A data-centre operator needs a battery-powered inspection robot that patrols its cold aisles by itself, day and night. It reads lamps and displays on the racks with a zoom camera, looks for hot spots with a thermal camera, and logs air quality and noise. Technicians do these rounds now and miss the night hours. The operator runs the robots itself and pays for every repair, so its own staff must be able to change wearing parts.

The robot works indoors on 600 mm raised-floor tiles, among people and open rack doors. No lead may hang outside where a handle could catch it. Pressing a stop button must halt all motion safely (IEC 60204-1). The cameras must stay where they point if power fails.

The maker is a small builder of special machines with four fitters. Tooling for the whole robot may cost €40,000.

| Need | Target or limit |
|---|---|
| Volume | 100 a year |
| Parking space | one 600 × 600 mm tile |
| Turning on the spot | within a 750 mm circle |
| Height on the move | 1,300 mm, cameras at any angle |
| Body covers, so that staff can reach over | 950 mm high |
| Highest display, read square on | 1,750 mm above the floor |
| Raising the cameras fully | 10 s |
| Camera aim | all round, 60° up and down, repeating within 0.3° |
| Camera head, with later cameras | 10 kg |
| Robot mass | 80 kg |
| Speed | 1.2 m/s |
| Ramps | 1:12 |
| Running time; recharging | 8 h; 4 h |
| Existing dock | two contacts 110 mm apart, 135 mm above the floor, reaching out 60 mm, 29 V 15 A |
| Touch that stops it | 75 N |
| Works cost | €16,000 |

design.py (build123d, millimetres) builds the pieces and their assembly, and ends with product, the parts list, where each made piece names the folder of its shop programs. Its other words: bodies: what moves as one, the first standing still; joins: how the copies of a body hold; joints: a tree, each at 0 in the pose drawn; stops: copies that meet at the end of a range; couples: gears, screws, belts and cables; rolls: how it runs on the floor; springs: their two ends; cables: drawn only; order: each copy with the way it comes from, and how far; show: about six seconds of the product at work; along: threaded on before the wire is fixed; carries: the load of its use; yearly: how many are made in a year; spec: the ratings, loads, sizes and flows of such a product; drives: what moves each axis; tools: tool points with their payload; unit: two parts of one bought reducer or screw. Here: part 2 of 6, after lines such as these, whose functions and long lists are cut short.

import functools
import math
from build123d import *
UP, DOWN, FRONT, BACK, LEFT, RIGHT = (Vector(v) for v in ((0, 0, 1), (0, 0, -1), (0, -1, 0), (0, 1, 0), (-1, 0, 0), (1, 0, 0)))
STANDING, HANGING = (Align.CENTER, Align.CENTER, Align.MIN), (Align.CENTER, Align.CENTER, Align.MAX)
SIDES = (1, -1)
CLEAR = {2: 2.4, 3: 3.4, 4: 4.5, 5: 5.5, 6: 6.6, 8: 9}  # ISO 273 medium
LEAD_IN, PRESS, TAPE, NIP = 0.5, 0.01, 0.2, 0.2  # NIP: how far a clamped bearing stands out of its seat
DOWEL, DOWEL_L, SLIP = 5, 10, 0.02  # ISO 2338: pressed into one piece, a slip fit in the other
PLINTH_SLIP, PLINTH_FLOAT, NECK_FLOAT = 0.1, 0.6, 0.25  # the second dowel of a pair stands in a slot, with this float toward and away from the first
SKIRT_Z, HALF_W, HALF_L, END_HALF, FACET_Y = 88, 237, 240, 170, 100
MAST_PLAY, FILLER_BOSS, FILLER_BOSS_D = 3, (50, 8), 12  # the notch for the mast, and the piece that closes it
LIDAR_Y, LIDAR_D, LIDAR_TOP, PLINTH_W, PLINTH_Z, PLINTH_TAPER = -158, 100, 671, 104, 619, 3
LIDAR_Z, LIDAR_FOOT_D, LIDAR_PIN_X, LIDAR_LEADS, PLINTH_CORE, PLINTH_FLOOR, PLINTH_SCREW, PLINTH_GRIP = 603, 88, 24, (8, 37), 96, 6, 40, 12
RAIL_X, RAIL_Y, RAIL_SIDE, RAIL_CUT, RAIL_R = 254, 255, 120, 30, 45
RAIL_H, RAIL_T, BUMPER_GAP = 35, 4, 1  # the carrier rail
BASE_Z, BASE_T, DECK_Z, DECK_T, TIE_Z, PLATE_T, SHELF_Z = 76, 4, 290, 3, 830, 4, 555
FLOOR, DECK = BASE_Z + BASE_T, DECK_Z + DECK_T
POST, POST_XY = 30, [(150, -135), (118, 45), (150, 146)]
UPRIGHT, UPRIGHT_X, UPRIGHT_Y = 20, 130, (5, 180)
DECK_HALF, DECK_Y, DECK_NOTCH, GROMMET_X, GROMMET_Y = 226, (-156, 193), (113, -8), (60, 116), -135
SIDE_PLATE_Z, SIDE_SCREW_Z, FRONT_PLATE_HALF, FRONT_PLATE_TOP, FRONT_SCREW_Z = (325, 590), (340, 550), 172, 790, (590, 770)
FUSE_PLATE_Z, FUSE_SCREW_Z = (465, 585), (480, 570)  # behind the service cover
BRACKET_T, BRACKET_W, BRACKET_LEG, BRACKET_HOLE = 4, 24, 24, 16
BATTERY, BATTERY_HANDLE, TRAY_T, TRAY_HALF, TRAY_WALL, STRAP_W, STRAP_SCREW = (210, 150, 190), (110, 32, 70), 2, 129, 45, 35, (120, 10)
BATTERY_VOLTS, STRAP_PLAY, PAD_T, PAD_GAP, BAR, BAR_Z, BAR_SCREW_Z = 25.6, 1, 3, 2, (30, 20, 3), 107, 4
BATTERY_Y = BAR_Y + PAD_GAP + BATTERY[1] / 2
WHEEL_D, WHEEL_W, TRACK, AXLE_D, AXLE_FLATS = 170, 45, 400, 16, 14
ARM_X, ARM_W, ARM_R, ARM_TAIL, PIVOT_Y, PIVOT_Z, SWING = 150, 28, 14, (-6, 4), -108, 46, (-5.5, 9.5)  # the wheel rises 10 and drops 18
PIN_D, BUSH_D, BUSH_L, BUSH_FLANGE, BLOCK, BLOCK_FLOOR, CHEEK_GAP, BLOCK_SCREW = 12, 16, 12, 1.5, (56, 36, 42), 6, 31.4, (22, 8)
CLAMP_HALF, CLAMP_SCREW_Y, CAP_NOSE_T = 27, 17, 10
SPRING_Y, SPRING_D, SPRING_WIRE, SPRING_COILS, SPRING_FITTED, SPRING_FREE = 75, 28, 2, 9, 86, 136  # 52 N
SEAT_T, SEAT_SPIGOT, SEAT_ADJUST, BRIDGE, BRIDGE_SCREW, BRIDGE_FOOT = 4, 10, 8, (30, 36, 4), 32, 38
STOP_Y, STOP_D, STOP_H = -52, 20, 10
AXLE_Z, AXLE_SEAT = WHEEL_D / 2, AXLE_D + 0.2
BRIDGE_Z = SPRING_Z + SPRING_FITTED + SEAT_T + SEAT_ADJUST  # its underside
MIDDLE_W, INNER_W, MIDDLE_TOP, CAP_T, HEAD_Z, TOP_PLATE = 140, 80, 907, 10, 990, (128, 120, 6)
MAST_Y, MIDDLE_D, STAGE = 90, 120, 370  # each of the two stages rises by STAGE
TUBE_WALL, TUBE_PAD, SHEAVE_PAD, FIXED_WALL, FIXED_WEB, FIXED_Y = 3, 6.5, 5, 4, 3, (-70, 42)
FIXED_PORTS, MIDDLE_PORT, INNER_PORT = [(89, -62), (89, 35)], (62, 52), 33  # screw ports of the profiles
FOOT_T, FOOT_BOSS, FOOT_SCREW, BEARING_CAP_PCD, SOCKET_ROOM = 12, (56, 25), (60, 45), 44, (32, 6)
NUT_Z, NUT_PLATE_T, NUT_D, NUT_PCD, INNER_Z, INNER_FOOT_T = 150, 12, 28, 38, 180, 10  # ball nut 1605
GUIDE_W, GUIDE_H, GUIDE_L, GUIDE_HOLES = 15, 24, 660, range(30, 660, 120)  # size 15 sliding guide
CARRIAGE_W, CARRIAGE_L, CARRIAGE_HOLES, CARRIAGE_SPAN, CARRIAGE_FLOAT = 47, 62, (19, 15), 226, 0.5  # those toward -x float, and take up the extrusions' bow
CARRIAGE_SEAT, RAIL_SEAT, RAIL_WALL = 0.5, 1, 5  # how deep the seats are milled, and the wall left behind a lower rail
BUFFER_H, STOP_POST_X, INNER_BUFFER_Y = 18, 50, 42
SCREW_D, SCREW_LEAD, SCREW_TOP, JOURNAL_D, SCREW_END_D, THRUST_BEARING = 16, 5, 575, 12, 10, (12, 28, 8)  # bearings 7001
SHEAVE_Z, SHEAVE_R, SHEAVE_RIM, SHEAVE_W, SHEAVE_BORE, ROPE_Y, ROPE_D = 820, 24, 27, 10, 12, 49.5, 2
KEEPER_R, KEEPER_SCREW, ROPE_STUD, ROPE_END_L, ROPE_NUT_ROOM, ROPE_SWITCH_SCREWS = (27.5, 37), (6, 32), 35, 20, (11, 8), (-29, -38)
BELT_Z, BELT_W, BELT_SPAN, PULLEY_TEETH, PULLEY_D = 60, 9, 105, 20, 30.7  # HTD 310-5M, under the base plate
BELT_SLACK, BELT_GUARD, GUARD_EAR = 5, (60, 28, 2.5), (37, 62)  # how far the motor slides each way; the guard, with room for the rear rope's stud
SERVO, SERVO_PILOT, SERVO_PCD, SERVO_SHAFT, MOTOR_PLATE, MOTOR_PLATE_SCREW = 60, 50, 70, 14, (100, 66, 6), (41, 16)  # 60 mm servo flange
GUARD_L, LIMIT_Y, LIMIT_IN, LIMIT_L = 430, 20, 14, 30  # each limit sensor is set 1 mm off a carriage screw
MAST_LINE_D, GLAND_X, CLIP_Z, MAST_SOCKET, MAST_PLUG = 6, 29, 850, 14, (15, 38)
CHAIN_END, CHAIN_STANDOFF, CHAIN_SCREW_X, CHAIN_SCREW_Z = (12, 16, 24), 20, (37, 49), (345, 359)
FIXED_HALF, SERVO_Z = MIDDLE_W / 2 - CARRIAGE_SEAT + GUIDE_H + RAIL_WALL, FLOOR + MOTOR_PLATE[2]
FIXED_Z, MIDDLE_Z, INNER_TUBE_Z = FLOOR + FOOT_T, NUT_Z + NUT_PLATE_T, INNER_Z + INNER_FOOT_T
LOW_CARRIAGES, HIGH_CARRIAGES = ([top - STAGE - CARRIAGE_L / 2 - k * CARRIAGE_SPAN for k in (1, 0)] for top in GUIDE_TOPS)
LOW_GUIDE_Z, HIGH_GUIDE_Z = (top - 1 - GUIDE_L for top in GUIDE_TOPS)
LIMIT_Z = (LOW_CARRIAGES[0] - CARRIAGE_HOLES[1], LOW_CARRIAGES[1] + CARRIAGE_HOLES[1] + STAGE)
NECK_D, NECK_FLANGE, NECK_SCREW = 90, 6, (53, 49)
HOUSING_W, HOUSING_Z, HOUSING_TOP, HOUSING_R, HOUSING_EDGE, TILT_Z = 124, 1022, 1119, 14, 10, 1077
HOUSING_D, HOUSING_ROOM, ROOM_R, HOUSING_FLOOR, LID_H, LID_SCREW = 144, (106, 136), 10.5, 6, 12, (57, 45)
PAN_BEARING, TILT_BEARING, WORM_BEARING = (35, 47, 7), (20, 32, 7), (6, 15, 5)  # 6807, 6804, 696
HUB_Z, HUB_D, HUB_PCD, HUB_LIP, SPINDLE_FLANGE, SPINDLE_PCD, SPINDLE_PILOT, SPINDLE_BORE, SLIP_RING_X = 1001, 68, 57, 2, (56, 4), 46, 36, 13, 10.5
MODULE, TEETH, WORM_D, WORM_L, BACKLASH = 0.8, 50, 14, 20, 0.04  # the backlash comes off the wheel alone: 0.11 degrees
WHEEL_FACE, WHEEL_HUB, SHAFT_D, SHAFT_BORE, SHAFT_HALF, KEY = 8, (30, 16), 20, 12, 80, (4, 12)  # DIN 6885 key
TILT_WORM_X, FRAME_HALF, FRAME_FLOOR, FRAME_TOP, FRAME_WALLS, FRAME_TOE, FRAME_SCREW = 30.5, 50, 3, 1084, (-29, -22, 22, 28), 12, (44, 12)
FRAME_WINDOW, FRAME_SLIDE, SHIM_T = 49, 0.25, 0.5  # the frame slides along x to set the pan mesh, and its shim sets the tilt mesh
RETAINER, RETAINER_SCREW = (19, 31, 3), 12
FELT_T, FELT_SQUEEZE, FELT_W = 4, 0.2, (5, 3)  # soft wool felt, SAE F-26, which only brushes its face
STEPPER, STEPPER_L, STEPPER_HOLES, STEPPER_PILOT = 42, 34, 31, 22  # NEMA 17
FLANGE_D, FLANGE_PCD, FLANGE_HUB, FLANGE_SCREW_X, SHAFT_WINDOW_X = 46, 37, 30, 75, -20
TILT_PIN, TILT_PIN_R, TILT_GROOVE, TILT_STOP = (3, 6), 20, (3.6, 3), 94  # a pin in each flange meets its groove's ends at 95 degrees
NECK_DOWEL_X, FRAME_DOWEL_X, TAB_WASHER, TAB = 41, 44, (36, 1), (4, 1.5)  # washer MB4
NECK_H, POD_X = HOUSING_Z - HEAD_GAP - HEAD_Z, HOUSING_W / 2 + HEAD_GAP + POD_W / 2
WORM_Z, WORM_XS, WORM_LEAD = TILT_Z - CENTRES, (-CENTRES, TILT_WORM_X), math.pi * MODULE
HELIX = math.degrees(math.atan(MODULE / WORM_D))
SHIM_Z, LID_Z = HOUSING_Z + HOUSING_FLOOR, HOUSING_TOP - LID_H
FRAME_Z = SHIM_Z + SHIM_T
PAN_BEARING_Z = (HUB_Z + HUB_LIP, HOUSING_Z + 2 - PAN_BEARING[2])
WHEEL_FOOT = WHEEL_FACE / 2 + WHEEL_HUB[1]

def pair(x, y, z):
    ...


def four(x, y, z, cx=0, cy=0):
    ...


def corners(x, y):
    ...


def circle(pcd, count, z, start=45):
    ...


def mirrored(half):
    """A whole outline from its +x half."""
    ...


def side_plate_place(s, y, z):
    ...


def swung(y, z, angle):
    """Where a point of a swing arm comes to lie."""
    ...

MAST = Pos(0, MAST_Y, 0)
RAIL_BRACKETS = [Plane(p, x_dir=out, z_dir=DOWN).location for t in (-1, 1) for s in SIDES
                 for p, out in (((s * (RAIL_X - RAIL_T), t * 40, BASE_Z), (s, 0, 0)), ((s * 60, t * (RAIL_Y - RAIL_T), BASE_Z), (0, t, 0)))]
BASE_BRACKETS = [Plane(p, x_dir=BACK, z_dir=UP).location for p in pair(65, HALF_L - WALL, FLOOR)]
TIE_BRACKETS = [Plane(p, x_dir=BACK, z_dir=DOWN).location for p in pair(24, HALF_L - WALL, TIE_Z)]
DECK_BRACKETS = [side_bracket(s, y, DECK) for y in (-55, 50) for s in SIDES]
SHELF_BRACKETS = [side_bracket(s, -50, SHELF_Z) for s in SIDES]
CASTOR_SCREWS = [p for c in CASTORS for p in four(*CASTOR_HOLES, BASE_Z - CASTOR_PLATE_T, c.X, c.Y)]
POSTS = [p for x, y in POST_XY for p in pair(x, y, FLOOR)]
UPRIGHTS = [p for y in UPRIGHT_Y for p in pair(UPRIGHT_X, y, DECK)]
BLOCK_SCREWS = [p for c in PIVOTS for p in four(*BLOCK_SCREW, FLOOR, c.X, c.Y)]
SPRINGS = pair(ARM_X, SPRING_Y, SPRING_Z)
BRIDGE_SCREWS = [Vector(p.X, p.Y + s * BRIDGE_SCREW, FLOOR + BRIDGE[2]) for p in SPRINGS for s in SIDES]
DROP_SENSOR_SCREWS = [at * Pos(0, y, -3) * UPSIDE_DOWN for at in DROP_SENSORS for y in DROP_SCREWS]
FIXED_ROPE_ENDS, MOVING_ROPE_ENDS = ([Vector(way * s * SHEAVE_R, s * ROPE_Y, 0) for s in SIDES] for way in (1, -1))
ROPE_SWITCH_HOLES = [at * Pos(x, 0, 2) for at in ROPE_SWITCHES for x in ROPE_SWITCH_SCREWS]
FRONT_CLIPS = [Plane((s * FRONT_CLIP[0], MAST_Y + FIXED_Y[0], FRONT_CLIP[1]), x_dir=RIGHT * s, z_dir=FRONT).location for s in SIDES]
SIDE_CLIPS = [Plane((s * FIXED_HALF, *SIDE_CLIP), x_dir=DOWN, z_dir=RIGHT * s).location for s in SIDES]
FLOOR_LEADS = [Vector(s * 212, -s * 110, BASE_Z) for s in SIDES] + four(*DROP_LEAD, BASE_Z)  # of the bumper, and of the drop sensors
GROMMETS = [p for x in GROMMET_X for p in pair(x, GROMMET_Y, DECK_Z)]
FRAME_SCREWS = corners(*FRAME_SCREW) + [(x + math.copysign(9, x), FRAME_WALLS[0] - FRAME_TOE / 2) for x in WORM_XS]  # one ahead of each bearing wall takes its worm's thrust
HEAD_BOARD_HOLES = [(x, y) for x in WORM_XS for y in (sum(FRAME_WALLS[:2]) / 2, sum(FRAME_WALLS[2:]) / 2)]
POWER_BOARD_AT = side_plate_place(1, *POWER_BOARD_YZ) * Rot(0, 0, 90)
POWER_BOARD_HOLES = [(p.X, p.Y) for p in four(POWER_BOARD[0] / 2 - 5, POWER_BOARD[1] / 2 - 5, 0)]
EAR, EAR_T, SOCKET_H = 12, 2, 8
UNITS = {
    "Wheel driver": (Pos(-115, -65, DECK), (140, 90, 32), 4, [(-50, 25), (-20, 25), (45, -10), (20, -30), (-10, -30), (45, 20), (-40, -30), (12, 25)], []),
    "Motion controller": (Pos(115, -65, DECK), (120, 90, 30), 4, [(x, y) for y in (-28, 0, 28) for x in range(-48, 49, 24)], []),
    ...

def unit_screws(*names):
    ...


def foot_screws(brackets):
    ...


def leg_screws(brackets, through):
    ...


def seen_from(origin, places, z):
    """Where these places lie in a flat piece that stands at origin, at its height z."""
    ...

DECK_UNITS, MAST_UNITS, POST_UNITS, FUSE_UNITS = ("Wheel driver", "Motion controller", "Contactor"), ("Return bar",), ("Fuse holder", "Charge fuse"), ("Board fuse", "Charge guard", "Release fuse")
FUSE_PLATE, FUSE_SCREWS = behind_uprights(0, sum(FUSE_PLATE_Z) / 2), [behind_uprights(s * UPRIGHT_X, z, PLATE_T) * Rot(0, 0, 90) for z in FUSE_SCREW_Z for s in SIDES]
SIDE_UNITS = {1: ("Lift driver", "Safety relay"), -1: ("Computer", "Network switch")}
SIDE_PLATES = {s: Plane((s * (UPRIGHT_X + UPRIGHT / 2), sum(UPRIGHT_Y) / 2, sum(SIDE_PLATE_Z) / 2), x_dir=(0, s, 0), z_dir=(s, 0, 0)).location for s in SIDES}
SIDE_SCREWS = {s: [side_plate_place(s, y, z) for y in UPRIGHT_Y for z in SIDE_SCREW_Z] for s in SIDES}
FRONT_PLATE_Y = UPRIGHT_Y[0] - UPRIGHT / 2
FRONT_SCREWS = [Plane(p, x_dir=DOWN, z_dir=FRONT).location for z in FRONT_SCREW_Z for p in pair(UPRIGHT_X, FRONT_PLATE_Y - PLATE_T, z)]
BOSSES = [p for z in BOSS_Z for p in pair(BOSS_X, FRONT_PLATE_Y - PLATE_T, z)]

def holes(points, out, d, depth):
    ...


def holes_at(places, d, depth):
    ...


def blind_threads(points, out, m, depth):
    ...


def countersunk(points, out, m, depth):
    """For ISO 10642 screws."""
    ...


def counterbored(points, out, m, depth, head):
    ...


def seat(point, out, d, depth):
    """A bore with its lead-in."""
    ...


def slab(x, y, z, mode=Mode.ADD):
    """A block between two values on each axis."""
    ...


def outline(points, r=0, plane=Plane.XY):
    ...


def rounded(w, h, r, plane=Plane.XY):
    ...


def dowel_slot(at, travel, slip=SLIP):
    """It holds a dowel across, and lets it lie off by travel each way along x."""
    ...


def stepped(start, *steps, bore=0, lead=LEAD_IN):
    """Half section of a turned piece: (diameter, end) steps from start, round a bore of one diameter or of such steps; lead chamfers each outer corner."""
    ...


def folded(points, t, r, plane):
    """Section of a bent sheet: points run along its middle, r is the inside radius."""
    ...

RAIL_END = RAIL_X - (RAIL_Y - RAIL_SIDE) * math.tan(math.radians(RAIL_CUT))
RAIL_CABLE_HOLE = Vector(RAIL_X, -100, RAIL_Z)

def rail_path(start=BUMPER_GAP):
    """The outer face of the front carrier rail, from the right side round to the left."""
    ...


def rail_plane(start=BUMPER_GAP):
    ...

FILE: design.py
@functools.cache
def make_bumper_rail():
    with BuildPart() as rail:
        sweep(outline([(-RAIL_T, FLOOR - RAIL_H), (0, FLOOR - RAIL_H), (0, FLOOR), (-RAIL_T, FLOOR)], plane=rail_plane()), rail_path())
        for at in leg_screws(RAIL_BRACKETS[:4], RAIL_T):
            countersunk([at.position], at.z_axis.direction, 4, RAIL_T)
        holes([RAIL_CABLE_HOLE], RIGHT, 6, RAIL_T)
    return rail.part


# Frame

@functools.cache
def make_base_plate():
    with BuildPart() as plate:
        with BuildSketch():
            add(outline(mirrored([(RAIL_END, -RAIL_Y), (RAIL_X, -RAIL_SIDE), (RAIL_X, RAIL_SIDE), (RAIL_END, RAIL_Y)]), RAIL_R))
            offset(amount=-RAIL_T - 0.5)
        extrude(amount=BASE_T)
        for s in SIDES:  # motor lead, axle clamp and wheel
            inner, middle, outer, reach = ARM_X - ARM_W / 2 - 5, TRACK / 2 - WHEEL_W / 2 - 5, TRACK / 2 + WHEEL_W / 2 + 4, WHEEL_D / 2 + 8
            half = [(inner - 24, 12), (inner, 12), (inner, CLAMP_HALF + 9), (middle, CLAMP_HALF + 9), (middle, reach), (outer, reach)]
            extrude(outline([(s * x, y) for x, y in half + [(x, -y) for x, y in half[::-1]]], 4), BASE_T, mode=Mode.SUBTRACT)
        for w, d, y in ((BATTERY[0] - 50, BATTERY[1] - 40, BATTERY_Y), (120, 48, -190)):  # lightening
            extrude(rounded(w, d, 15, Plane((0, y, 0))), BASE_T, mode=Mode.SUBTRACT)
        flat = lambda points: [(p.X, p.Y, BASE_T) for p in points]
        holes(flat(POSTS), UP, CLEAR[8], BASE_T)
        holes(flat(BLOCK_SCREWS + CASTOR_SCREWS + four(*FOOT_SCREW, 0, 0, MAST_Y)), UP, CLEAR[6], BASE_T)
        holes(flat(SPRINGS), UP, SPRING_D + 6, BASE_T)
        holes(flat(BRIDGE_SCREWS), UP, 5, BASE_T)
        holes(flat(four(*STRAP_SCREW, 0, 0, BATTERY_Y) + pair(GUARD_EAR[0], MAST_Y + GUARD_EAR[1], 0)), UP, 4, BASE_T)
        holes(flat([at.position for at in foot_screws(RAIL_BRACKETS + BASE_BRACKETS) + DROP_SENSOR_SCREWS]), UP, 4, BASE_T)
        holes(flat(FLOOR_LEADS), UP, 10, BASE_T)
        holes([(0, MAST_Y, BASE_T)], UP, SOCKET_ROOM[0], BASE_T)  # a socket reaches the ball screw's locknut
        holes(flat([p + BACK * MAST_Y for p in FIXED_ROPE_ENDS]), UP, ROPE_NUT_ROOM[0] + 1, BASE_T)  # and the nuts that even up the ropes
        with BuildSketch(Plane((0, MAST_Y + BELT_SPAN, 0))):  # the lift motor slides here to tension its belt
            SlotCenterToCenter(2 * BELT_SLACK, 38, rotation=90)
            with Locations(*corners(*MOTOR_PLATE_SCREW)):
                SlotCenterToCenter(2 * BELT_SLACK, CLEAR[5], rotation=90)
        extrude(amount=BASE_T, mode=Mode.SUBTRACT)
    return plate.part


@functools.cache
def make_angle_bracket():
    t = BRACKET_T
    with BuildPart() as bracket:
        extrude(folded([(-BRACKET_LEG, t / 2), (-t / 2, t / 2), (-t / 2, BRACKET_LEG)], t, t, Plane.XZ), BRACKET_W / 2, both=True)
        holes([(-BRACKET_HOLE, 0, t)], UP, CLEAR[4], t)
        holes([(0, 0, BRACKET_HOLE)], RIGHT, 4, t)
    return bracket.part


def slotted_profile(size, mouth, lip, width, core, web, bore):
    with BuildSketch() as s:
        RectangleRounded(size, size, 1.5)
        with PolarLocations(0, 4):
            Polygon(*mirrored([(core / 2 - web, core / 2), (width / 2, width / 2 + web), (width / 2, size / 2 - lip), (mouth / 2, size / 2 - lip), (mouth / 2, size / 2 + 1)]), align=None, mode=Mode.SUBTRACT)
        Circle(bore / 2, mode=Mode.SUBTRACT)
    return s.sketch


def post_section():
    return slotted_profile(POST, 8.2, 2.2, 16.5, 12, 1.5, 6.8)


def upright_section():
    return slotted_profile(UPRIGHT, 6.2, 1.8, 11, 8, 1.1, 4.2)


def tap_ends(ports, length, m, depth):
    holes([(x, y, length) for x, y in ports], UP, m, depth)
    holes([(x, y, 0) for x, y in ports], DOWN, m, depth)


@functools.cache
def make_post():
    with BuildPart() as post:
        extrude(post_section(), DECK_Z - FLOOR)
        tap_ends([(0, 0)], DECK_Z - FLOOR, 8, 20)
    return post.part


@functools.cache
def make_upright():
    with BuildPart() as upright:
        extrude(upright_section(), TIE_Z - DECK)
        tap_ends([(0, 0)], TIE_Z - DECK, 5, 15)
    return upright.part


@functools.cache
def make_deck():
    front, back = DECK_Y
    with BuildPart() as deck:
        (notch, _), (x, y) = DECK_NOTCH, POST_XY[1]
        ear = [(notch, y + POST / 2), (x - POST / 2, y + POST / 2), (x - POST / 2, y - POST / 2), (notch, y - POST / 2)]  # over the middle post
        extrude(outline(mirrored([(END_HALF + 26, front), (DECK_HALF, 6 - FACET_Y), (DECK_HALF, FACET_Y - 6), (END_HALF + 12, back), (notch, back), *ear, DECK_NOTCH]), 4), DECK_T)
        flat = lambda points: [(p.X, p.Y, DECK_T) for p in points]
        holes(flat(POSTS), UP, CLEAR[8], DECK_T)
        holes(flat(UPRIGHTS), UP, CLEAR[5], DECK_T)
        holes(flat([at.position for at in foot_screws(DECK_BRACKETS)]), UP, CLEAR[4], DECK_T)
        holes(flat([at.position for at in unit_screws(*DECK_UNITS)]), UP, 3, DECK_T)
        holes(flat(GROMMETS), UP, 30, DECK_T)
        for name in DECK_UNITS[:2]:  # air reaches the cases from below
            extrude(rounded(*(size - 26 for size in UNITS[name][1][:2]), 10, Plane(UNITS[name][0]).offset(-DECK_T - DECK_Z)), DECK_T, mode=Mode.SUBTRACT)
    return deck.part


@functools.cache
def make_tie_plate():
    half, front, back = UPRIGHT_X + UPRIGHT / 2 + 4, FRONT_PLATE_Y, DECK_Y[1]
    with BuildPart() as plate:
        extrude(outline(mirrored([(half, front), (half, back), (38, back), (38, HALF_L - 10)]), 5), PLATE_T)
        extrude(rounded(MIDDLE_W + 4, MIDDLE_D + 4, 4, Plane((0, MAST_Y, 0))), PLATE_T, mode=Mode.SUBTRACT)
        holes([(p.X, p.Y, PLATE_T) for p in UPRIGHTS], UP, CLEAR[5], PLATE_T)
        holes([p for x, y in FIXED_PORTS for p in pair(x, MAST_Y + y, PLATE_T)], UP, CLEAR[6], PLATE_T)
        holes(pair((MIDDLE_W + GUIDE_H) / 2, MAST_Y, PLATE_T) + seen_from(Pos(), foot_screws(TIE_BRACKETS), PLATE_T), UP, 4, PLATE_T)
        holes(pair(*FILLER_BOSS, PLATE_T), UP, CLEAR[4], PLATE_T)
    return plate.part


def side_plate(s, more=()):
    with BuildPart() as plate:
        extrude(rounded(UPRIGHT_Y[1] - UPRIGHT_Y[0] + UPRIGHT, SIDE_PLATE_Z[1] - SIDE_PLATE_Z[0], 5), PLATE_T)
        for centre, h in zip(seen_from(SIDE_PLATES[s], [side_plate_place(s, 85, z) for z in (372, 478)], 0), (46, 80)):  # air reaches the cases from behind
            extrude(rounded(90, h, 10, Plane(centre)), PLATE_T, mode=Mode.SUBTRACT)
        holes(seen_from(SIDE_PLATES[s], SIDE_SCREWS[s], PLATE_T), UP, CLEAR[4], PLATE_T)
        holes(seen_from(SIDE_PLATES[s], unit_screws(*SIDE_UNITS[s]) + list(more), PLATE_T), UP, 3, PLATE_T)
    return plate.part


@functools.cache
def make_driver_plate():
    return side_plate(1, [POWER_BOARD_AT * Pos(p) for p in POWER_BOARD_HOLES])


@functools.cache
def make_computer_plate():
    return side_plate(-1)


@functools.cache
def make_fuse_plate():
    with BuildPart() as plate:
        extrude(rounded(2 * UPRIGHT_X + UPRIGHT, FUSE_PLATE_Z[1] - FUSE_PLATE_Z[0], 5), PLATE_T)
        holes(seen_from(FUSE_PLATE, FUSE_SCREWS, PLATE_T), UP, CLEAR[4], PLATE_T)
        holes(seen_from(FUSE_PLATE, unit_screws(*FUSE_UNITS), PLATE_T), UP, 3, PLATE_T)
    return plate.part


@functools.cache
def make_lidar_shelf():
    """The shelf under the lidar, bent up into the plate that carries the router and the tower panel; its top is z = 0."""
    t, tip, back = PLATE_T, LIDAR_Y - PLINTH_CORE / 2 - 2, FRONT_PLATE_Y
    with BuildPart() as shelf:
        extrude(folded([(tip, -t / 2), (back - t / 2, -t / 2), (back - t / 2, FRONT_PLATE_TOP - SHELF_Z)], t, 5, Plane.YZ), DECK_HALF, both=True)
        plan = mirrored([(PLINTH_CORE / 2, tip - 1), (DECK_HALF, -68), (DECK_HALF, -32), (FRONT_PLATE_HALF, -32), (FRONT_PLATE_HALF, back + 1)])
        extrude(outline(plan, plane=Plane.XY.offset(-t)), FRONT_PLATE_TOP, mode=Mode.INTERSECT)
        extrude(rounded(150, 44, 10, Plane((0, -62, -t))), t, mode=Mode.SUBTRACT)  # cable way
        for z, h in ((614, 56), (752, 44)):  # cable way and lightening
            extrude(rounded(220, h, 10, Plane((0, back, z - SHELF_Z), x_dir=RIGHT, z_dir=FRONT)), t, mode=Mode.SUBTRACT)
        upright = lambda points: [(p.X, back - t, p.Z - SHELF_Z) for p in points]
        holes(upright([at.position for at in FRONT_SCREWS] + BOSSES), FRONT, CLEAR[4], t)
        holes(upright([at.position for at in unit_screws("Router")]), FRONT, 3, t)
        holes(seen_from(Pos(), foot_screws(SHELF_BRACKETS), 0), UP, 4, t)
        holes(four(PLINTH_SCREW, PLINTH_SCREW, 0, 0, LIDAR_Y), UP, 4, t)
        holes(pair(PLINTH_SCREW, LIDAR_Y, 0), UP, DOWEL - PRESS, t)
    return shelf.part


@functools.cache
def make_battery_tray():
    """The battery slides out over its front edge."""
    t, half = TRAY_T, BATTERY[1] / 2 + TRAY_T / 2
    with BuildPart() as tray:
        extrude(folded([(1 - BATTERY[1] / 2, t / 2), (half, t / 2), (half, TRAY_WALL)], t, t, Plane.YZ), BATTERY[0] / 2 - 5, both=True)
        extrude(rounded(2 * TRAY_HALF, STRAP_W + 8, 4), t)
        extrude(rounded(BATTERY[0] - 60, BATTERY[1] - 60, 15), t, mode=Mode.SUBTRACT)
        holes(four(*STRAP_SCREW, t), UP, CLEAR[4], t)
    return tray.part


@functools.cache
def make_battery_strap():
    """The battery slides freely under it."""
    t, half = TRAY_T, BATTERY[0] / 2 + STRAP_PLAY + TRAY_T / 2
    with BuildPart() as strap:
        extrude(folded(mirrored([(TRAY_HALF, t / 2), (half, t / 2), (half, BATTERY[2] + STRAP_PLAY + t / 2)]), t, t, Plane.XZ), STRAP_W / 2, both=True)
        holes(four(*STRAP_SCREW, t), UP, CLEAR[4], t)
    return strap.part


@functools.cache
def make_battery_bar():
    """Across the front posts; its pad presses the battery against the tray's wall."""
    (h, flange, t), x = BAR, POST_XY[0][0]
    with BuildPart() as bar:
        extrude(folded([(h / 2, t / 2), ((t - h) / 2, t / 2), ((t - h) / 2, flange)], t, t, Plane.YZ), x + POST / 2, both=True)
        holes(pair(x, BAR_SCREW_Z, t), UP, CLEAR[6], t)
    return bar.part


@functools.cache
def make_battery_pad():  # squeezed by a third
    with BuildPart() as pad:
        extrude(rounded(BATTERY[0] - 30, BAR[0] - 12, 3, Plane((0, BAR_SCREW_Z, 0))), -PAD_T)
    return pad.part


# Wheel drives

@functools.cache
def make_swing_arm():
    """It runs under the base plate, and reaches up through it to the axle. Its origin is the middle of the pivot."""
    axle_y, axle_z, spring_y = -PIVOT_Y, AXLE_Z - PIVOT_Z, SPRING_Y - PIVOT_Y
    tip, (low, top), pad, front, back = spring_y + SPRING_D / 2 + 2, ARM_TAIL, axle_z - 1, axle_y - CLAMP_HALF, axle_y + CLAMP_HALF
    with BuildPart() as arm:
        with BuildSketch(Plane.YZ) as side:
            Polygon((0, -ARM_R), (front, -ARM_R), (back, low), (tip, low), (tip, top), (back, top), (back, pad), (front, pad), (front, ARM_R), (0, ARM_R), align=None)
            Circle(ARM_R)
            fillet([v for v in side.vertices() if front - 1 < v.X < back + 1 and v.Y < pad - 1], 8)
        extrude(amount=ARM_W / 2, both=True)
        holes([(ARM_W / 2, 0, 0)], RIGHT, BUSH_D, ARM_W)
        for s in SIDES:
            seat((s * ARM_W / 2, 0, 0), RIGHT * s, BUSH_D, 1)
        slab((-ARM_W, ARM_W), (axle_y - AXLE_SEAT / 2, axle_y + AXLE_SEAT / 2), (axle_z - AXLE_FLATS / 2, pad), Mode.SUBTRACT)
        blind_threads([(0, axle_y + s * CLAMP_SCREW_Y, pad) for s in SIDES], UP, 8, 18)
        countersunk([(0, spring_y, low)], DOWN, 8, top - low)
    return arm.part


CAP_Z, NOSE_REACH = AXLE_Z + 1, STOP_D - STOP_Y
NOSE_Z = round(swung(STOP_Y + STOP_D / 2, FLOOR + STOP_H, -SWING[1]).Z + 0.1, 1)  # at full drop it lands on the upper stop
CAP_H = NOSE_Z + CAP_NOSE_T - CAP_Z


@functools.cache
def make_axle_cap():
    """Its nose reaches forward over the base plate."""
    with BuildPart() as cap:
        extrude(rounded(ARM_W, CLAMP_HALF + NOSE_REACH, 3, Plane((0, (CLAMP_HALF - NOSE_REACH) / 2, 0))), CAP_H)
        slab((-ARM_W, ARM_W), (-NOSE_REACH, -CLAMP_HALF), (0, NOSE_Z - CAP_Z), Mode.SUBTRACT)
        slab((-ARM_W, ARM_W), (-AXLE_SEAT / 2, AXLE_SEAT / 2), (0, AXLE_FLATS / 2 - 1), Mode.SUBTRACT)
        holes([(0, s * CLAMP_SCREW_Y, CAP_H) for s in SIDES], UP, CLEAR[8], CAP_H)
    return cap.part


@functools.cache
def make_pivot_block():
    """It hangs under the base plate."""
    w, d, h = BLOCK
    with BuildPart() as block:
        extrude(rounded(w, d, 2), h)
        slab((-CHEEK_GAP / 2, CHEEK_GAP / 2), (-d, d), (BLOCK_FLOOR, h), Mode.SUBTRACT)
        seat((w / 2, 0, BASE_Z - PIVOT_Z), RIGHT, PIN_D, w)
        blind_threads(four(*BLOCK_SCREW, 0), DOWN, 6, 14)
    return block.part


@functools.cache
def make_pivot_pin():
    half = BLOCK[0] / 2
    with BuildPart() as pin:
        revolve(stepped(-half - 5, (PIN_D - 0.04, -half - 1.35), (10, -half - 0.1), (PIN_D - 0.04, half), (PIN_D + 4, half + 3)), Axis.Z)  # groove for DIN 6799 10
    return pin.part


@functools.cache
def make_pivot_bush():
    with BuildPart() as bush:
        revolve(stepped(-BUSH_L, (BUSH_D + 0.05, 0), (BUSH_D + 6, BUSH_FLANGE), bore=PIN_D + 0.05), Axis.Z)  # pressing closes the bore to the pin's size
    return bush.part


@functools.cache
def make_spring():
    with BuildPart() as spring:
        revolve(stepped(0, (SPRING_D, SPRING_FITTED), bore=SPRING_D - 2 * SPRING_WIRE, lead=0), Axis.Z)
    return spring.part


@functools.cache
def make_spring_seat():
    with BuildPart() as cup:
        revolve(stepped(-SEAT_SPIGOT, (SPRING_D - 2 * SPRING_WIRE - 1, 0), (SPRING_D + 2, SEAT_T), bore=8), Axis.Z)
    return cup.part


@functools.cache
def make_spring_bridge():
    """The screw in its top, locked into the upper seat, sets the wheel's load."""
    (w, span, t), height = BRIDGE, BRIDGE_Z - FLOOR
    with BuildPart() as bridge:
        extrude(folded(mirrored([(BRIDGE_FOOT, t / 2), ((span + t) / 2, t / 2), ((span + t) / 2, height + t / 2)]), t, t, Plane.YZ), w / 2, both=True)
        holes([(0, s * BRIDGE_SCREW, t) for s in SIDES], UP, CLEAR[5], t)
        holes([(0, 0, height + t)], UP, 8, t)
    return bridge.part


@functools.cache
def make_arm_stop():
    with BuildPart() as stop:
        revolve(stepped(0, (STOP_D, STOP_H), bore=8.5, lead=0), Axis.Z)
    return stop.part


# Mast

def sleeve_section(w, d, port, strip=0):
    """A tube with a thick pad in each side for the guides, and a screw port in each corner; one with a strip for the sheaves also has lips for its rails."""
    x, y, t = w / 2 - TUBE_WALL, d / 2 - TUBE_WALL, TUBE_PAD - TUBE_WALL
    bx, by, pad = port[0] - 4.6, port[1] - 4.6, CARRIAGE_HOLES[0] + 5
    quarter = [(x - t, pad), (x, pad + t), (x, by), (bx + 2.6, by), (bx, by + 2.6), (bx, y)] if by > pad + t + 1 else [(x - t, by), (bx + 2.6, by), (bx, by + 2.6), (bx, y)]
    if strip:
        lip = GUIDE_W / 2 + 0.15
        quarter = [(x - t, lip), (x - t - 1.5, lip), (x - t - 1.5, lip + 2), (x - t, lip + 3), *quarter, (strip + 2, y), (strip, d / 2 - SHEAVE_PAD)]
    with BuildSketch() as s:
        RectangleRounded(w, d, 2)
        add(outline(mirrored([(a, -b) for a, b in quarter[::-1]] + quarter)), mode=Mode.SUBTRACT)
        with Locations(*corners(*port)):
            Circle(2.1, mode=Mode.SUBTRACT)
    return s.sketch


def middle_section():
    return sleeve_section(MIDDLE_W, MIDDLE_D, MIDDLE_PORT, 10)


def inner_section():
    return sleeve_section(INNER_W, INNER_W, (INNER_PORT, INNER_PORT))


FIXED_PORT_XY = [(s * x, y) for x, y in FIXED_PORTS for s in SIDES]


def fixed_section():
    (front, back), x, t = FIXED_Y, FIXED_HALF, FIXED_WALL
    (px, py), (_, qy) = FIXED_PORTS
    half = [(x, front), (x, back), (px - 6, back), (px - 6, qy - 6), (x - t, qy - 6), (x - t, py + 6), (px - 6, py + 6), (px - 6, front + FIXED_WEB)]
    pad, edge = x - RAIL_WALL - RAIL_SEAT, GUIDE_W / 2 + 3
    with BuildSketch() as s:
        add(outline(mirrored(half), 2))
        for way in SIDES:
            add(outline([(way * a, b) for a, b in ((x - t, edge + 2), (pad, edge), (pad, -edge), (x - t, -edge - 2))]))
        with Locations(*FIXED_PORT_XY):
            Circle(2.5, mode=Mode.SUBTRACT)
    return s.sketch


def carriage_seat(s, w, z):
    return rounded(CARRIAGE_W + 0.2, 50, 4.5, Plane((s * w / 2, 0, z), x_dir=BACK, z_dir=(s, 0, 0)))


def carriage_seats(w, heights):
    for s in SIDES:
        for z in heights:
            extrude(carriage_seat(s, w, z), -CARRIAGE_SEAT, mode=Mode.SUBTRACT)
        holes([(s * w / 2, a * CARRIAGE_HOLES[0], z + b * CARRIAGE_HOLES[1]) for z in heights for a in SIDES for b in SIDES], RIGHT * s, 4, TUBE_PAD + 0.5)


@functools.cache
def make_fixed_sleeve():
    with BuildPart() as sleeve:
        extrude(fixed_section(), TIE_Z - FIXED_Z)
        tap_ends(FIXED_PORT_XY, TIE_Z - FIXED_Z, 6, 18)
        for s in SIDES:
            slab((0, s * (FIXED_HALF - RAIL_WALL)), (-GUIDE_W / 2 - 0.05, GUIDE_W / 2 + 0.05), (0, TIE_Z - FIXED_Z), Mode.SUBTRACT)  # the rail's seat
            holes([(s * FIXED_HALF, 0, LOW_GUIDE_Z + z - FIXED_Z) for z in GUIDE_HOLES], RIGHT * s, CLEAR[5], RAIL_WALL)
        holes([(FIXED_HALF, LIMIT_Y, z - FIXED_Z) for z in LIMIT_Z], RIGHT, 8, FIXED_WALL)  # M8 x 1 for the limit sensors
        holes([at.position - Vector(0, MAST_Y - EAR_T, FIXED_Z) for at in unit_screws(*MAST_UNITS)], FRONT, 3, FIXED_WEB)
        holes_at([Pos(0, -MAST_Y, -FIXED_Z) * at for at in FRONT_CLIPS + SIDE_CLIPS], 4, FIXED_WALL)
    return sleeve.part


@functools.cache
def make_middle_sleeve():
    length = MIDDLE_TOP - CAP_T - MIDDLE_Z
    with BuildPart() as sleeve:
        extrude(middle_section(), length)
        tap_ends(corners(*MIDDLE_PORT), length, 5, 15)
        carriage_seats(MIDDLE_W, [z - MIDDLE_Z for z in LOW_CARRIAGES])
        for s in SIDES:
            countersunk([(s * MIDDLE_W / 2, 0, HIGH_GUIDE_Z + z - MIDDLE_Z) for z in GUIDE_HOLES], RIGHT * s, 5, TUBE_PAD)
            countersunk([(0, s * MIDDLE_D / 2, SHEAVE_Z - MIDDLE_Z)], BACK * s, 5, SHEAVE_PAD)
            countersunk(pair(KEEPER_SCREW[0], s * MIDDLE_D / 2, SHEAVE_Z + KEEPER_SCREW[1] - MIDDLE_Z), BACK * s, 4, SHEAVE_PAD)
    return sleeve.part


@functools.cache
def make_inner_sleeve():
    length = HEAD_Z - TOP_PLATE[2] - INNER_TUBE_Z
    with BuildPart() as sleeve:
        extrude(inner_section(), length)
        tap_ends(corners(INNER_PORT, INNER_PORT), length, 5, 15)
        carriage_seats(INNER_W, [z - INNER_TUBE_Z for z in HIGH_CARRIAGES])
        countersunk([(0, INNER_W / 2, CLIP_Z - INNER_TUBE_Z)], BACK, 4, TUBE_WALL)
    return sleeve.part

@functools.cache
def make_mast_foot():
    front, back, (boss_d, height), (_, bearing_d, bearing_w) = FIXED_Y[0], ROPE_Y + 9, FOOT_BOSS, THRUST_BEARING
    with BuildPart() as foot:
        extrude(rounded(2 * FIXED_HALF, back - front, 3, Plane((0, (front + back) / 2, 0))), FOOT_T)
        Cylinder(boss_d / 2, height, align=STANDING)
        seat((0, 0, height), UP, bearing_d, 2 * bearing_w - NIP)
        holes([(0, 0, height)], UP, bearing_d - 3, height)
        holes([(0, 0, 0)], DOWN, *SOCKET_ROOM)  # room for the locknut's socket
        blind_threads(circle(BEARING_CAP_PCD, 4, height), UP, 4, 10)
        holes(four(*FOOT_SCREW, FOOT_T), UP, 6, FOOT_T)
        holes(pair(STOP_POST_X, 0, FOOT_T), UP, 4, FOOT_T)
        holes(seen_from(MAST, ROPE_SWITCH_HOLES, FOOT_T), UP, 3, FOOT_T)
        holes(FIXED_ROPE_ENDS, DOWN, CLEAR[4], FOOT_T)
        holes(FIXED_ROPE_ENDS, DOWN, *ROPE_NUT_ROOM)
        counterbored([(x, y, 0) for x, y in FIXED_PORT_XY], DOWN, 6, FOOT_T, 7)
    return foot.part


@functools.cache
def make_bearing_cap():
    with BuildPart() as cap:
        revolve(stepped(0, (FOOT_BOSS[0], PLATE_T), bore=THRUST_BEARING[1] - 3, lead=0), Axis.Z)
        holes(circle(BEARING_CAP_PCD, 4, PLATE_T), UP, CLEAR[4], PLATE_T)
    return cap.part


@functools.cache
def make_nut_plate():
    t = NUT_PLATE_T
    with BuildPart() as plate:
        extrude(rounded(MIDDLE_W, MIDDLE_D, 2), t)
        seat((0, 0, 0), DOWN, NUT_D, t)
        holes(circle(NUT_PCD, 4, t), UP, 5, t)
        holes([(0, s * INNER_BUFFER_Y, t) for s in SIDES], UP, 4, t)
        holes([p + UP * t for p in FIXED_ROPE_ENDS + MOVING_ROPE_ENDS], UP, 8.5, t)  # for the ropes, and the studs of their upper terminals
        holes([(GLAND_X, 0, t)], UP, 12, t)  # M12 x 1.5
        counterbored(four(*MIDDLE_PORT, 0), DOWN, 5, t, 6)
        blind_threads([(x, MIDDLE_D / 2, t / 2) for x in CHAIN_SCREW_X], BACK, 4, 10)
    return plate.part


@functools.cache
def make_sleeve_cap():
    with BuildPart() as cap:
        extrude(rounded(MIDDLE_W, MIDDLE_D, 2), CAP_T)
        extrude(rounded(INNER_W + 2, INNER_W + 2, 3.5), CAP_T, mode=Mode.SUBTRACT)
        countersunk(four(*MIDDLE_PORT, CAP_T), UP, 5, CAP_T)
        blind_threads(pair((INNER_W + GUIDE_H) / 2, 0, 0), DOWN, 4, 5)
    return cap.part


@functools.cache
def make_inner_foot():
    t = INNER_FOOT_T
    with BuildPart() as foot:
        extrude(rounded(INNER_W, MIDDLE_D - 2 * SHEAVE_PAD - 2, 3), t)
        holes([(0, 0, t)], UP, 66, t)
        for p in FIXED_ROPE_ENDS:  # the standing run of each rope passes here
            extrude(rounded(12, 24, 5, Plane((p.X, math.copysign(ROPE_Y + 6, p.Y), 0))), t, mode=Mode.SUBTRACT)
        holes([p + UP * t for p in MOVING_ROPE_ENDS], UP, CLEAR[4], t)
        countersunk(four(INNER_PORT, INNER_PORT, 0), DOWN, 5, t)
    return foot.part


@functools.cache
def make_top_plate():
    w, d, t = TOP_PLATE
    with BuildPart() as plate:
        extrude(rounded(w, d, 5), t)
        holes([(0, 0, t)], UP, SPINDLE_PILOT - 2, t)  # cable way
        countersunk(four(INNER_PORT, INNER_PORT, t), UP, 5, t)
        holes(four(*NECK_SCREW, t), UP, 6, t)
        holes(pair(NECK_DOWEL_X, 0, t), UP, DOWEL - PRESS, t)
    return plate.part


@functools.cache
def make_sheave():
    r, half = ROPE_D / 2 + 0.1, SHEAVE_W / 2
    with BuildPart() as sheave:
        revolve(stepped(-half, (2 * SHEAVE_RIM, half), bore=SHEAVE_BORE), Axis.Z)
        with BuildSketch(Plane.XZ):  # the rope's groove
            with Locations((SHEAVE_R - ROPE_D / 2 + 5, 0)):
                SlotOverall(10, 2 * r)
        revolve(axis=Axis.Z, mode=Mode.SUBTRACT)
    return sheave.part


@functools.cache
def make_rope_keeper():
    """It lies closer over the sheave's rim than the rope is thick."""
    inner, outer = KEEPER_R
    with BuildPart() as keeper:
        with BuildSketch() as ring:
            Circle(outer)
            Circle(inner, mode=Mode.SUBTRACT)
            Rectangle(2 * outer + 2, outer + 1, align=(Align.CENTER, Align.MIN), mode=Mode.INTERSECT)
            fillet(ring.vertices(), 2)
        extrude(amount=-SHEAVE_W)
        holes(pair(*KEEPER_SCREW, 0), UP, 4, SHEAVE_W)
    return keeper.part


@functools.cache
def make_sheave_axle():
    with BuildPart() as axle:
        revolve(stepped(-SHEAVE_W / 2 - 2.3, (SHEAVE_BORE + 6, -SHEAVE_W / 2 - 0.3), (SHEAVE_BORE - 0.1, MIDDLE_D / 2 - SHEAVE_PAD - ROPE_Y), bore=5), Axis.Z)
    return axle.part


@functools.cache
def make_screw_guard():  # keeps the coiled cable off the ball screw
    with BuildPart() as guard:
        revolve(stepped(0, (NUT_D + 4, GUARD_L), bore=NUT_D, lead=0), Axis.Z)
    return guard.part


@functools.cache
def make_motor_plate():
    w, d, t = MOTOR_PLATE
    with BuildPart() as plate:
        extrude(rounded(w, d, 5), t)
        holes([(0, 0, t)], UP, SERVO_PILOT + 0.3, t)
        holes(circle(SERVO_PCD, 4, t) + four(*MOTOR_PLATE_SCREW, t), UP, 5, t)
    return plate.part


@functools.cache
def make_belt_guard():
    """Its origin is on the ball screw's axis, under the base plate."""
    (w, h, t), (ear_x, ear_y), length = BELT_GUARD, GUARD_EAR, BELT_SPAN + BELT_SLACK
    with BuildPart() as guard:
        with BuildSketch(Plane((0, length / 2, 0))):
            SlotCenterToCenter(length, w, rotation=90)
        extrude(amount=-h)
        fillet(guard.edges().group_by(Axis.Z)[0], 4)
        extrude(rounded(2 * ear_x + 14, 14, 5, Plane((0, ear_y, 0))), -BASE_T)
        with BuildSketch(Plane((0, length / 2, 0))):
            SlotCenterToCenter(length, w - 2 * t, rotation=90)
        extrude(amount=t - h, mode=Mode.SUBTRACT)
        holes(pair(ear_x, ear_y, 0), UP, CLEAR[4], BASE_T)
    return guard.part


@functools.cache
def make_mast_wiper():
    with BuildPart() as wiper:
        extrude(rounded(MIDDLE_W + 16, MIDDLE_D + 16, 6), 3)
        extrude(rounded(MIDDLE_W - 1, MIDDLE_D - 1, 2), 3, mode=Mode.SUBTRACT)  # it presses on the sleeve
    return wiper.part


# Head

def neck_slot():
    return dowel_slot(Pos(-NECK_DOWEL_X, 0, 0), NECK_FLOAT)


@functools.cache
def make_neck():
    with BuildPart() as neck:
        extrude(rounded(*TOP_PLATE[:2], 5), NECK_FLANGE)
        Cylinder(NECK_D / 2, NECK_H, align=STANDING)
        holes([(0, 0, NECK_H)], UP, HUB_D + 4, NECK_H - NECK_FLANGE)
        seat((0, 0, NECK_FLANGE), UP, SPINDLE_PILOT, NECK_FLANGE)
        countersunk(circle(SPINDLE_PCD, 4, 0, 0), DOWN, 4, NECK_FLANGE)
        holes(four(*NECK_SCREW, NECK_FLANGE), UP, CLEAR[6], NECK_FLANGE)
        holes([(NECK_DOWEL_X, 0, 0)], DOWN, DOWEL + SLIP, NECK_FLANGE)
        extrude(neck_slot(), NECK_FLANGE, mode=Mode.SUBTRACT)
    return neck.part


SPINDLE_Z = HEAD_Z + NECK_FLANGE
WASHER_Z = WORM_Z + WHEEL_FACE / 2
LOCKNUT_Z = WASHER_Z + TAB_WASHER[1]
KEYWAY_TO = SHAFT_D / 2 + 1.8
KEY_Z = WHEEL_FACE / 2 - 3 - KEY[1] / 2  # the key's middle, from the middle of a wheel's teeth


def key_seat(at, w=KEY[0], length=KEY[1]):
    with BuildSketch(Plane(at)) as s:
        SlotOverall(length, w)
    return s.sketch


KEY_ON_SHAFT = Plane((SHAFT_D / 2 - 2.5, 0, KEY_Z), x_dir=UP, z_dir=RIGHT).location
TAB_FLOOR = SHAFT_D / 2 - TAB[1] - 0.2


def tab_slot():
    """For the inner tab of the locknut's washer."""
    return key_seat(Plane((-TAB_FLOOR, 0, WASHER_Z + 4.5 - SPINDLE_Z), x_dir=UP, z_dir=LEFT).location, TAB[0] + 0.1, 14)


@functools.cache
def make_pan_spindle():
    """Its origin is the underside of its flange."""
    (flange_d, flange_t), (d, _, w), nut = SPINDLE_FLANGE, PAN_BEARING, WASHER_Z - SPINDLE_Z
    with BuildPart() as spindle:
        revolve(stepped(-3, (SPINDLE_PILOT - 0.04, 0), (flange_d, flange_t), (d + 3, PAN_BEARING_Z[0] - SPINDLE_Z), (d + PRESS / 2, PAN_BEARING_Z[1] + w - 0.5 - SPINDLE_Z),
                        (SHAFT_D - 0.02, nut - 2.5), (SHAFT_D - 1.6, nut - 0.5), (SHAFT_D, nut + TAB_WASHER[1] + 6), bore=SPINDLE_BORE), Axis.Z)  # M20 x 1 at the top
        holes(circle(SPINDLE_PCD, 4, 0, 0), DOWN, 4, flange_t)
        blind_threads(pair(SLIP_RING_X, 0, -3), DOWN, 3, 6)
        extrude(key_seat(Pos(0, 0, WORM_Z - SPINDLE_Z) * KEY_ON_SHAFT), KEY[0], mode=Mode.SUBTRACT)
        extrude(tab_slot(), KEY[0], mode=Mode.SUBTRACT)
    return spindle.part


@functools.cache
def make_pan_hub():
    height = HOUSING_Z - HUB_Z
    with BuildPart() as hub:
        revolve(stepped(0, (HUB_D, height), bore=[(PAN_BEARING[1] - 4, HUB_LIP), (PAN_BEARING[1], height)]), Axis.Z)
        counterbored(circle(HUB_PCD, 4, 0, 0), DOWN, 3, height, 6)
    return hub.part


@functools.cache
def make_bearing_spacer():
    with BuildPart() as spacer:
        revolve(stepped(0, (PAN_BEARING[1] - 0.1, PAN_BEARING_Z[1] - PAN_BEARING_Z[0] - PAN_BEARING[2]), bore=PAN_BEARING[1] - 4), Axis.Z)
    return spacer.part


@functools.cache
def make_inner_spacer():
    """Faced to the outer spacer's length, so the locknut clamps the inner rings and not the balls; its collar keeps it centred until the spindle is in."""
    (d, outside, w), length = PAN_BEARING, PAN_BEARING_Z[1] - PAN_BEARING_Z[0] - PAN_BEARING[2]
    with BuildPart() as spacer:
        revolve(stepped(0, (d + 3, 1.5), (outside - 4.6, length - 1.5), (d + 3, length), bore=d + 0.1, lead=0.2), Axis.Z)
    return spacer.part


@functools.cache
def make_wheel_spacer():
    with BuildPart() as spacer:
        revolve(stepped(0, (PAN_BEARING[0] + 3, WORM_Z - WHEEL_FOOT - PAN_BEARING_Z[1] - PAN_BEARING[2]), bore=SHAFT_D + 0.2), Axis.Z)
    return spacer.part


def gear_section(z):
    """Involute teeth of 20 degrees, 2.25 modules deep."""
    pitch = MODULE * TEETH / 2
    base, root, tip = pitch * math.cos(math.radians(20)), pitch - 1.25 * MODULE, pitch + MODULE
    involute = lambda r: math.tan(math.acos(base / r)) - math.acos(base / r)
    half = lambda r: (math.pi * MODULE / 2 - BACKLASH) / (2 * pitch) + involute(pitch) - involute(r)
    at = lambda r, k, s: (r * math.cos(2 * math.pi * k / TEETH + s * half(r)), r * math.sin(2 * math.pi * k / TEETH + s * half(r)))
    with BuildSketch(Plane.XY.offset(z)) as s:
        with BuildLine():
            for k in range(TEETH):
                ThreePointArc(*(at(r, k, -1) for r in (root, pitch, tip)))
                Line(at(tip, k, -1), at(tip, k, 1))
                ThreePointArc(*(at(r, k, 1) for r in (tip, pitch, root)))
                Line(at(root, k, 1), at(root, k + 1, -1))
        make_face()
    return s.sketch


@functools.cache
def make_worm_wheel():
    """Its origin is the middle of its teeth, which are right-handed."""
    twist = math.degrees(WHEEL_FACE * math.tan(math.radians(HELIX)) / (MODULE * TEETH / 2))
    with BuildPart() as wheel:
        loft([gear_section(s * WHEEL_FACE / 2).rotate(Axis.Z, s * twist / 2) for s in (-1, 1)], ruled=True)
        revolve(stepped(-WHEEL_FOOT, (WHEEL_HUB[0], -WHEEL_FACE / 2), lead=0), Axis.Z)
        seat((0, 0, -WHEEL_FOOT), DOWN, SHAFT_D, WHEEL_FOOT + WHEEL_FACE)
        slab((0, KEYWAY_TO), (-KEY[0] / 2, KEY[0] / 2), (-WHEEL_FOOT, WHEEL_FACE), Mode.SUBTRACT)
        holes([(0, -WHEEL_HUB[0] / 2, 4 - WHEEL_FOOT)], FRONT, 4, WHEEL_HUB[0] / 2)
    return wheel.part


WORM_TIP, WORM_ROOT, WORM_NECK = WORM_D + 2 * MODULE, WORM_D - 2.5 * MODULE, 11
WORM_GAP = WORM_LEAD / 2 - 2.5 * MODULE * math.tan(math.radians(20))  # the groove's width at its root
WORM_SOCKET, WORM_SCREW_Z = (5.02, 14), 18
WORM_CHAMFER = 2  # at both ends of the thread, to below its root, so that it runs out without a feather edge
WORM_SEAT_Z = FRAME_WALLS[1] + NIP
WORM_NUT_Z = WORM_SEAT_Z - WORM_BEARING[2]


def worm_blank():
    """An M5 nut holds the bearing on its journal."""
    (d, *_), end = WORM_BEARING, FRAME_WALLS[3] - 3
    r, half = WORM_TIP / 2, WORM_L / 2
    blank = stepped(WORM_NUT_Z - 7.5, (5, WORM_NUT_Z - 1.2), (3.5, WORM_NUT_Z + 0.3), (d + PRESS / 2, WORM_SEAT_Z), (d + 2.5, -half), (WORM_TIP, half), (WORM_NECK, end),
                    bore=[(0, end - WORM_SOCKET[1]), (WORM_SOCKET[0], end)])
    return blank - [outline([(r - WORM_CHAMFER, s * half), (r, s * half), (r, s * (half - WORM_CHAMFER))], plane=Plane.XZ) for s in SIDES]


@functools.cache
def make_worm():
    """Single start, right-handed; its origin is the middle of its thread, the motor lies toward +z."""
    flare, turns = 2 * math.tan(math.radians(20)), 5
    start = -(turns + 0.25) * WORM_LEAD
    with BuildPart() as turn:
        with BuildLine():
            Helix(WORM_LEAD, WORM_LEAD, WORM_D / 2, (0, 0, start))
        r, gap = WORM_ROOT / 2, WORM_GAP / 2
        sweep(outline([(r, start - gap), (r + 2, start - gap - flare), (r + 2, start + gap + flare), (r, start + gap)], plane=Plane.XZ), is_frenet=True)
    with BuildPart() as worm:
        revolve(worm_blank(), Axis.Z)
        for k in range(2 * turns):
            add(turn.part.moved(Pos(0, 0, k * WORM_LEAD)), mode=Mode.SUBTRACT)
        holes([(WORM_NECK / 2, 0, WORM_SCREW_Z)], RIGHT, 3, WORM_NECK / 2)
    return worm.part


def frame_slot(s):
    return dowel_slot(Pos(s * FRAME_DOWEL_X, 0, 0), FRAME_SLIDE)


@functools.cache
def make_worm_frame():
    """Its origin is on the pan axis, at its underside."""
    (a, b, c, d), height, z = FRAME_WALLS, FRAME_TOP - FRAME_Z, WORM_Z - FRAME_Z
    with BuildPart() as frame:
        slab((-FRAME_HALF, FRAME_HALF), (a - FRAME_TOE, d), (0, FRAME_FLOOR))
        slab((-FRAME_HALF, FRAME_HALF), (c, d), (0, height))
        for x in WORM_XS:
            slab((x - 11.5, x + 11.5), (a, b), (0, height))
        extrude(rounded(FRAME_WINDOW, c - b, 9), FRAME_FLOOR, mode=Mode.SUBTRACT)
        for x in WORM_XS:
            seat((x, d, z), BACK, STEPPER_PILOT, d - c)
            holes([(x, b, z)], BACK, WORM_BEARING[1] - PRESS, WORM_BEARING[2] - NIP)
            holes([(x, a, z + s * RETAINER_SCREW) for s in SIDES], FRONT, CLEAR[3], b - a)
            holes([(x, b, z)], BACK, WORM_BEARING[1] - 3, b - a)
            holes([(x + p.X, d, z + p.Y) for p in four(STEPPER_HOLES / 2, STEPPER_HOLES / 2, 0)], BACK, CLEAR[3], d - c)
        holes([(x, y, FRAME_FLOOR) for x, y in FRAME_SCREWS], UP, CLEAR[4], FRAME_FLOOR)
        for s in SIDES:  # two dowels keep the worms square to their wheels while the frame is slid into mesh; six screws then clamp it
            extrude(frame_slot(s), FRAME_FLOOR, mode=Mode.SUBTRACT)
        blind_threads([(x, y, height) for x, y in HEAD_BOARD_HOLES], UP, 3, 7)
    return frame.part


@functools.cache
def make_frame_shim():
    """Laminated shim stock, 0.025 a leaf, peeled until the tilt worm has its backlash."""
    a, b, c, d = FRAME_WALLS
    with BuildPart() as shim:
        slab((-FRAME_HALF, FRAME_HALF), (a - FRAME_TOE, d), (0, SHIM_T))
        fillet(shim.edges().filter_by(Axis.Z), 2)
        extrude(rounded(FRAME_WINDOW, c - b, 9), SHIM_T, mode=Mode.SUBTRACT)
        holes([(x, y, SHIM_T) for x, y in FRAME_SCREWS], UP, CLEAR[4], SHIM_T)
        holes(pair(FRAME_DOWEL_X, 0, SHIM_T), UP, CLEAR[DOWEL], SHIM_T)
    return shim.part


@functools.cache
def make_worm_retainer():
    w, h, t = RETAINER
    with BuildPart() as retainer:
        extrude(rounded(w, h, 3), t)
        holes([(0, 0, t)], UP, WORM_BEARING[1] - 3, t)
        holes([(0, s * RETAINER_SCREW, t) for s in SIDES], UP, 3, t)
    return retainer.part


def felt_ring(shaft, width):
    with BuildPart() as ring:
        revolve(stepped(0, (shaft + 2 * width, FELT_T), bore=shaft + 0.5, lead=0), Axis.Z)
    return ring.part


@functools.cache
def make_pan_seal():
    return felt_ring(HUB_D, FELT_W[0])


@functools.cache
def make_tilt_seal():
    return felt_ring(FLANGE_D, FELT_W[1])


def tilt_groove(s):
    with BuildLine() as middle:
        CenterArc((0, 0), TILT_PIN_R, -TILT_STOP, 2 * TILT_STOP)
    with BuildSketch(Plane((s * HOUSING_W / 2, 0, TILT_Z - HOUSING_Z), x_dir=FRONT, z_dir=(s, 0, 0))) as groove:
        SlotArc(middle.edge(), TILT_GROOVE[0])
    return groove.sketch


@functools.cache
def make_head_housing():
    """Its origin is on the pan axis, at its underside."""
    height, z, (_, bearing_d, bearing_w) = LID_Z - HOUSING_Z, TILT_Z - HOUSING_Z, TILT_BEARING
    with BuildPart() as housing:
        extrude(rounded(HOUSING_W, HOUSING_D, HOUSING_R), height)
        fillet(housing.edges().group_by(Axis.Z)[0], HOUSING_EDGE)
        extrude(rounded(*HOUSING_ROOM, ROOM_R, Plane.XY.offset(HOUSING_FLOOR)), height, mode=Mode.SUBTRACT)
        seat((0, 0, 0), DOWN, PAN_BEARING[1], 2)  # the upper pan bearing pilots the hub
        holes([(0, 0, 0)], DOWN, PAN_BEARING[1] - 4, HOUSING_FLOOR)
        holes(circle(HUB_PCD, 4, 0, 0), DOWN, 3, HOUSING_FLOOR)
        holes([(x, y, 0) for x, y in FRAME_SCREWS], DOWN, 4, HOUSING_FLOOR)
        holes(pair(FRAME_DOWEL_X, 0, 0), DOWN, DOWEL - PRESS, HOUSING_FLOOR)
        for s in SIDES:
            seat((s * HOUSING_W / 2, 0, z), RIGHT * s, bearing_d - PRESS, bearing_w)
            holes([(s * HOUSING_W / 2, 0, z)], RIGHT * s, bearing_d - 3, 12)
            extrude(tilt_groove(s), TILT_GROOVE[1], dir=LEFT * s, mode=Mode.SUBTRACT)
        blind_threads(four(*LID_SCREW, height), UP, 3, 9)
    return housing.part


@functools.cache
def make_head_lid():
    w, d = HOUSING_ROOM
    with BuildPart() as lid:
        extrude(rounded(HOUSING_W, HOUSING_D, HOUSING_R), LID_H)
        fillet(lid.edges().group_by(Axis.Z)[-1], HOUSING_EDGE)
        extrude(rounded(w - 0.4, d - 0.4, ROOM_R), -2)  # spigot
        extrude(rounded(w - 8, d - 12, ROOM_R, Plane.XY.offset(-2)), LID_H - 1, mode=Mode.SUBTRACT)
        counterbored(four(*LID_SCREW, LID_H), UP, 3, LID_H, LID_H - 3)
    return lid.part


def shaft_flat(s):
    """For a pod's set screw."""
    return rounded(7, SHAFT_D, 1, Plane((SHAFT_D / 2 - 1, 0, s * (FLANGE_SCREW_X - 0.5)), x_dir=UP, z_dir=RIGHT))


def shaft_window():
    """The cameras' leads enter here."""
    with BuildSketch(Plane((0, 0, SHAFT_WINDOW_X), x_dir=UP, z_dir=RIGHT)) as s:
        SlotOverall(44, 9)
    return s.sketch
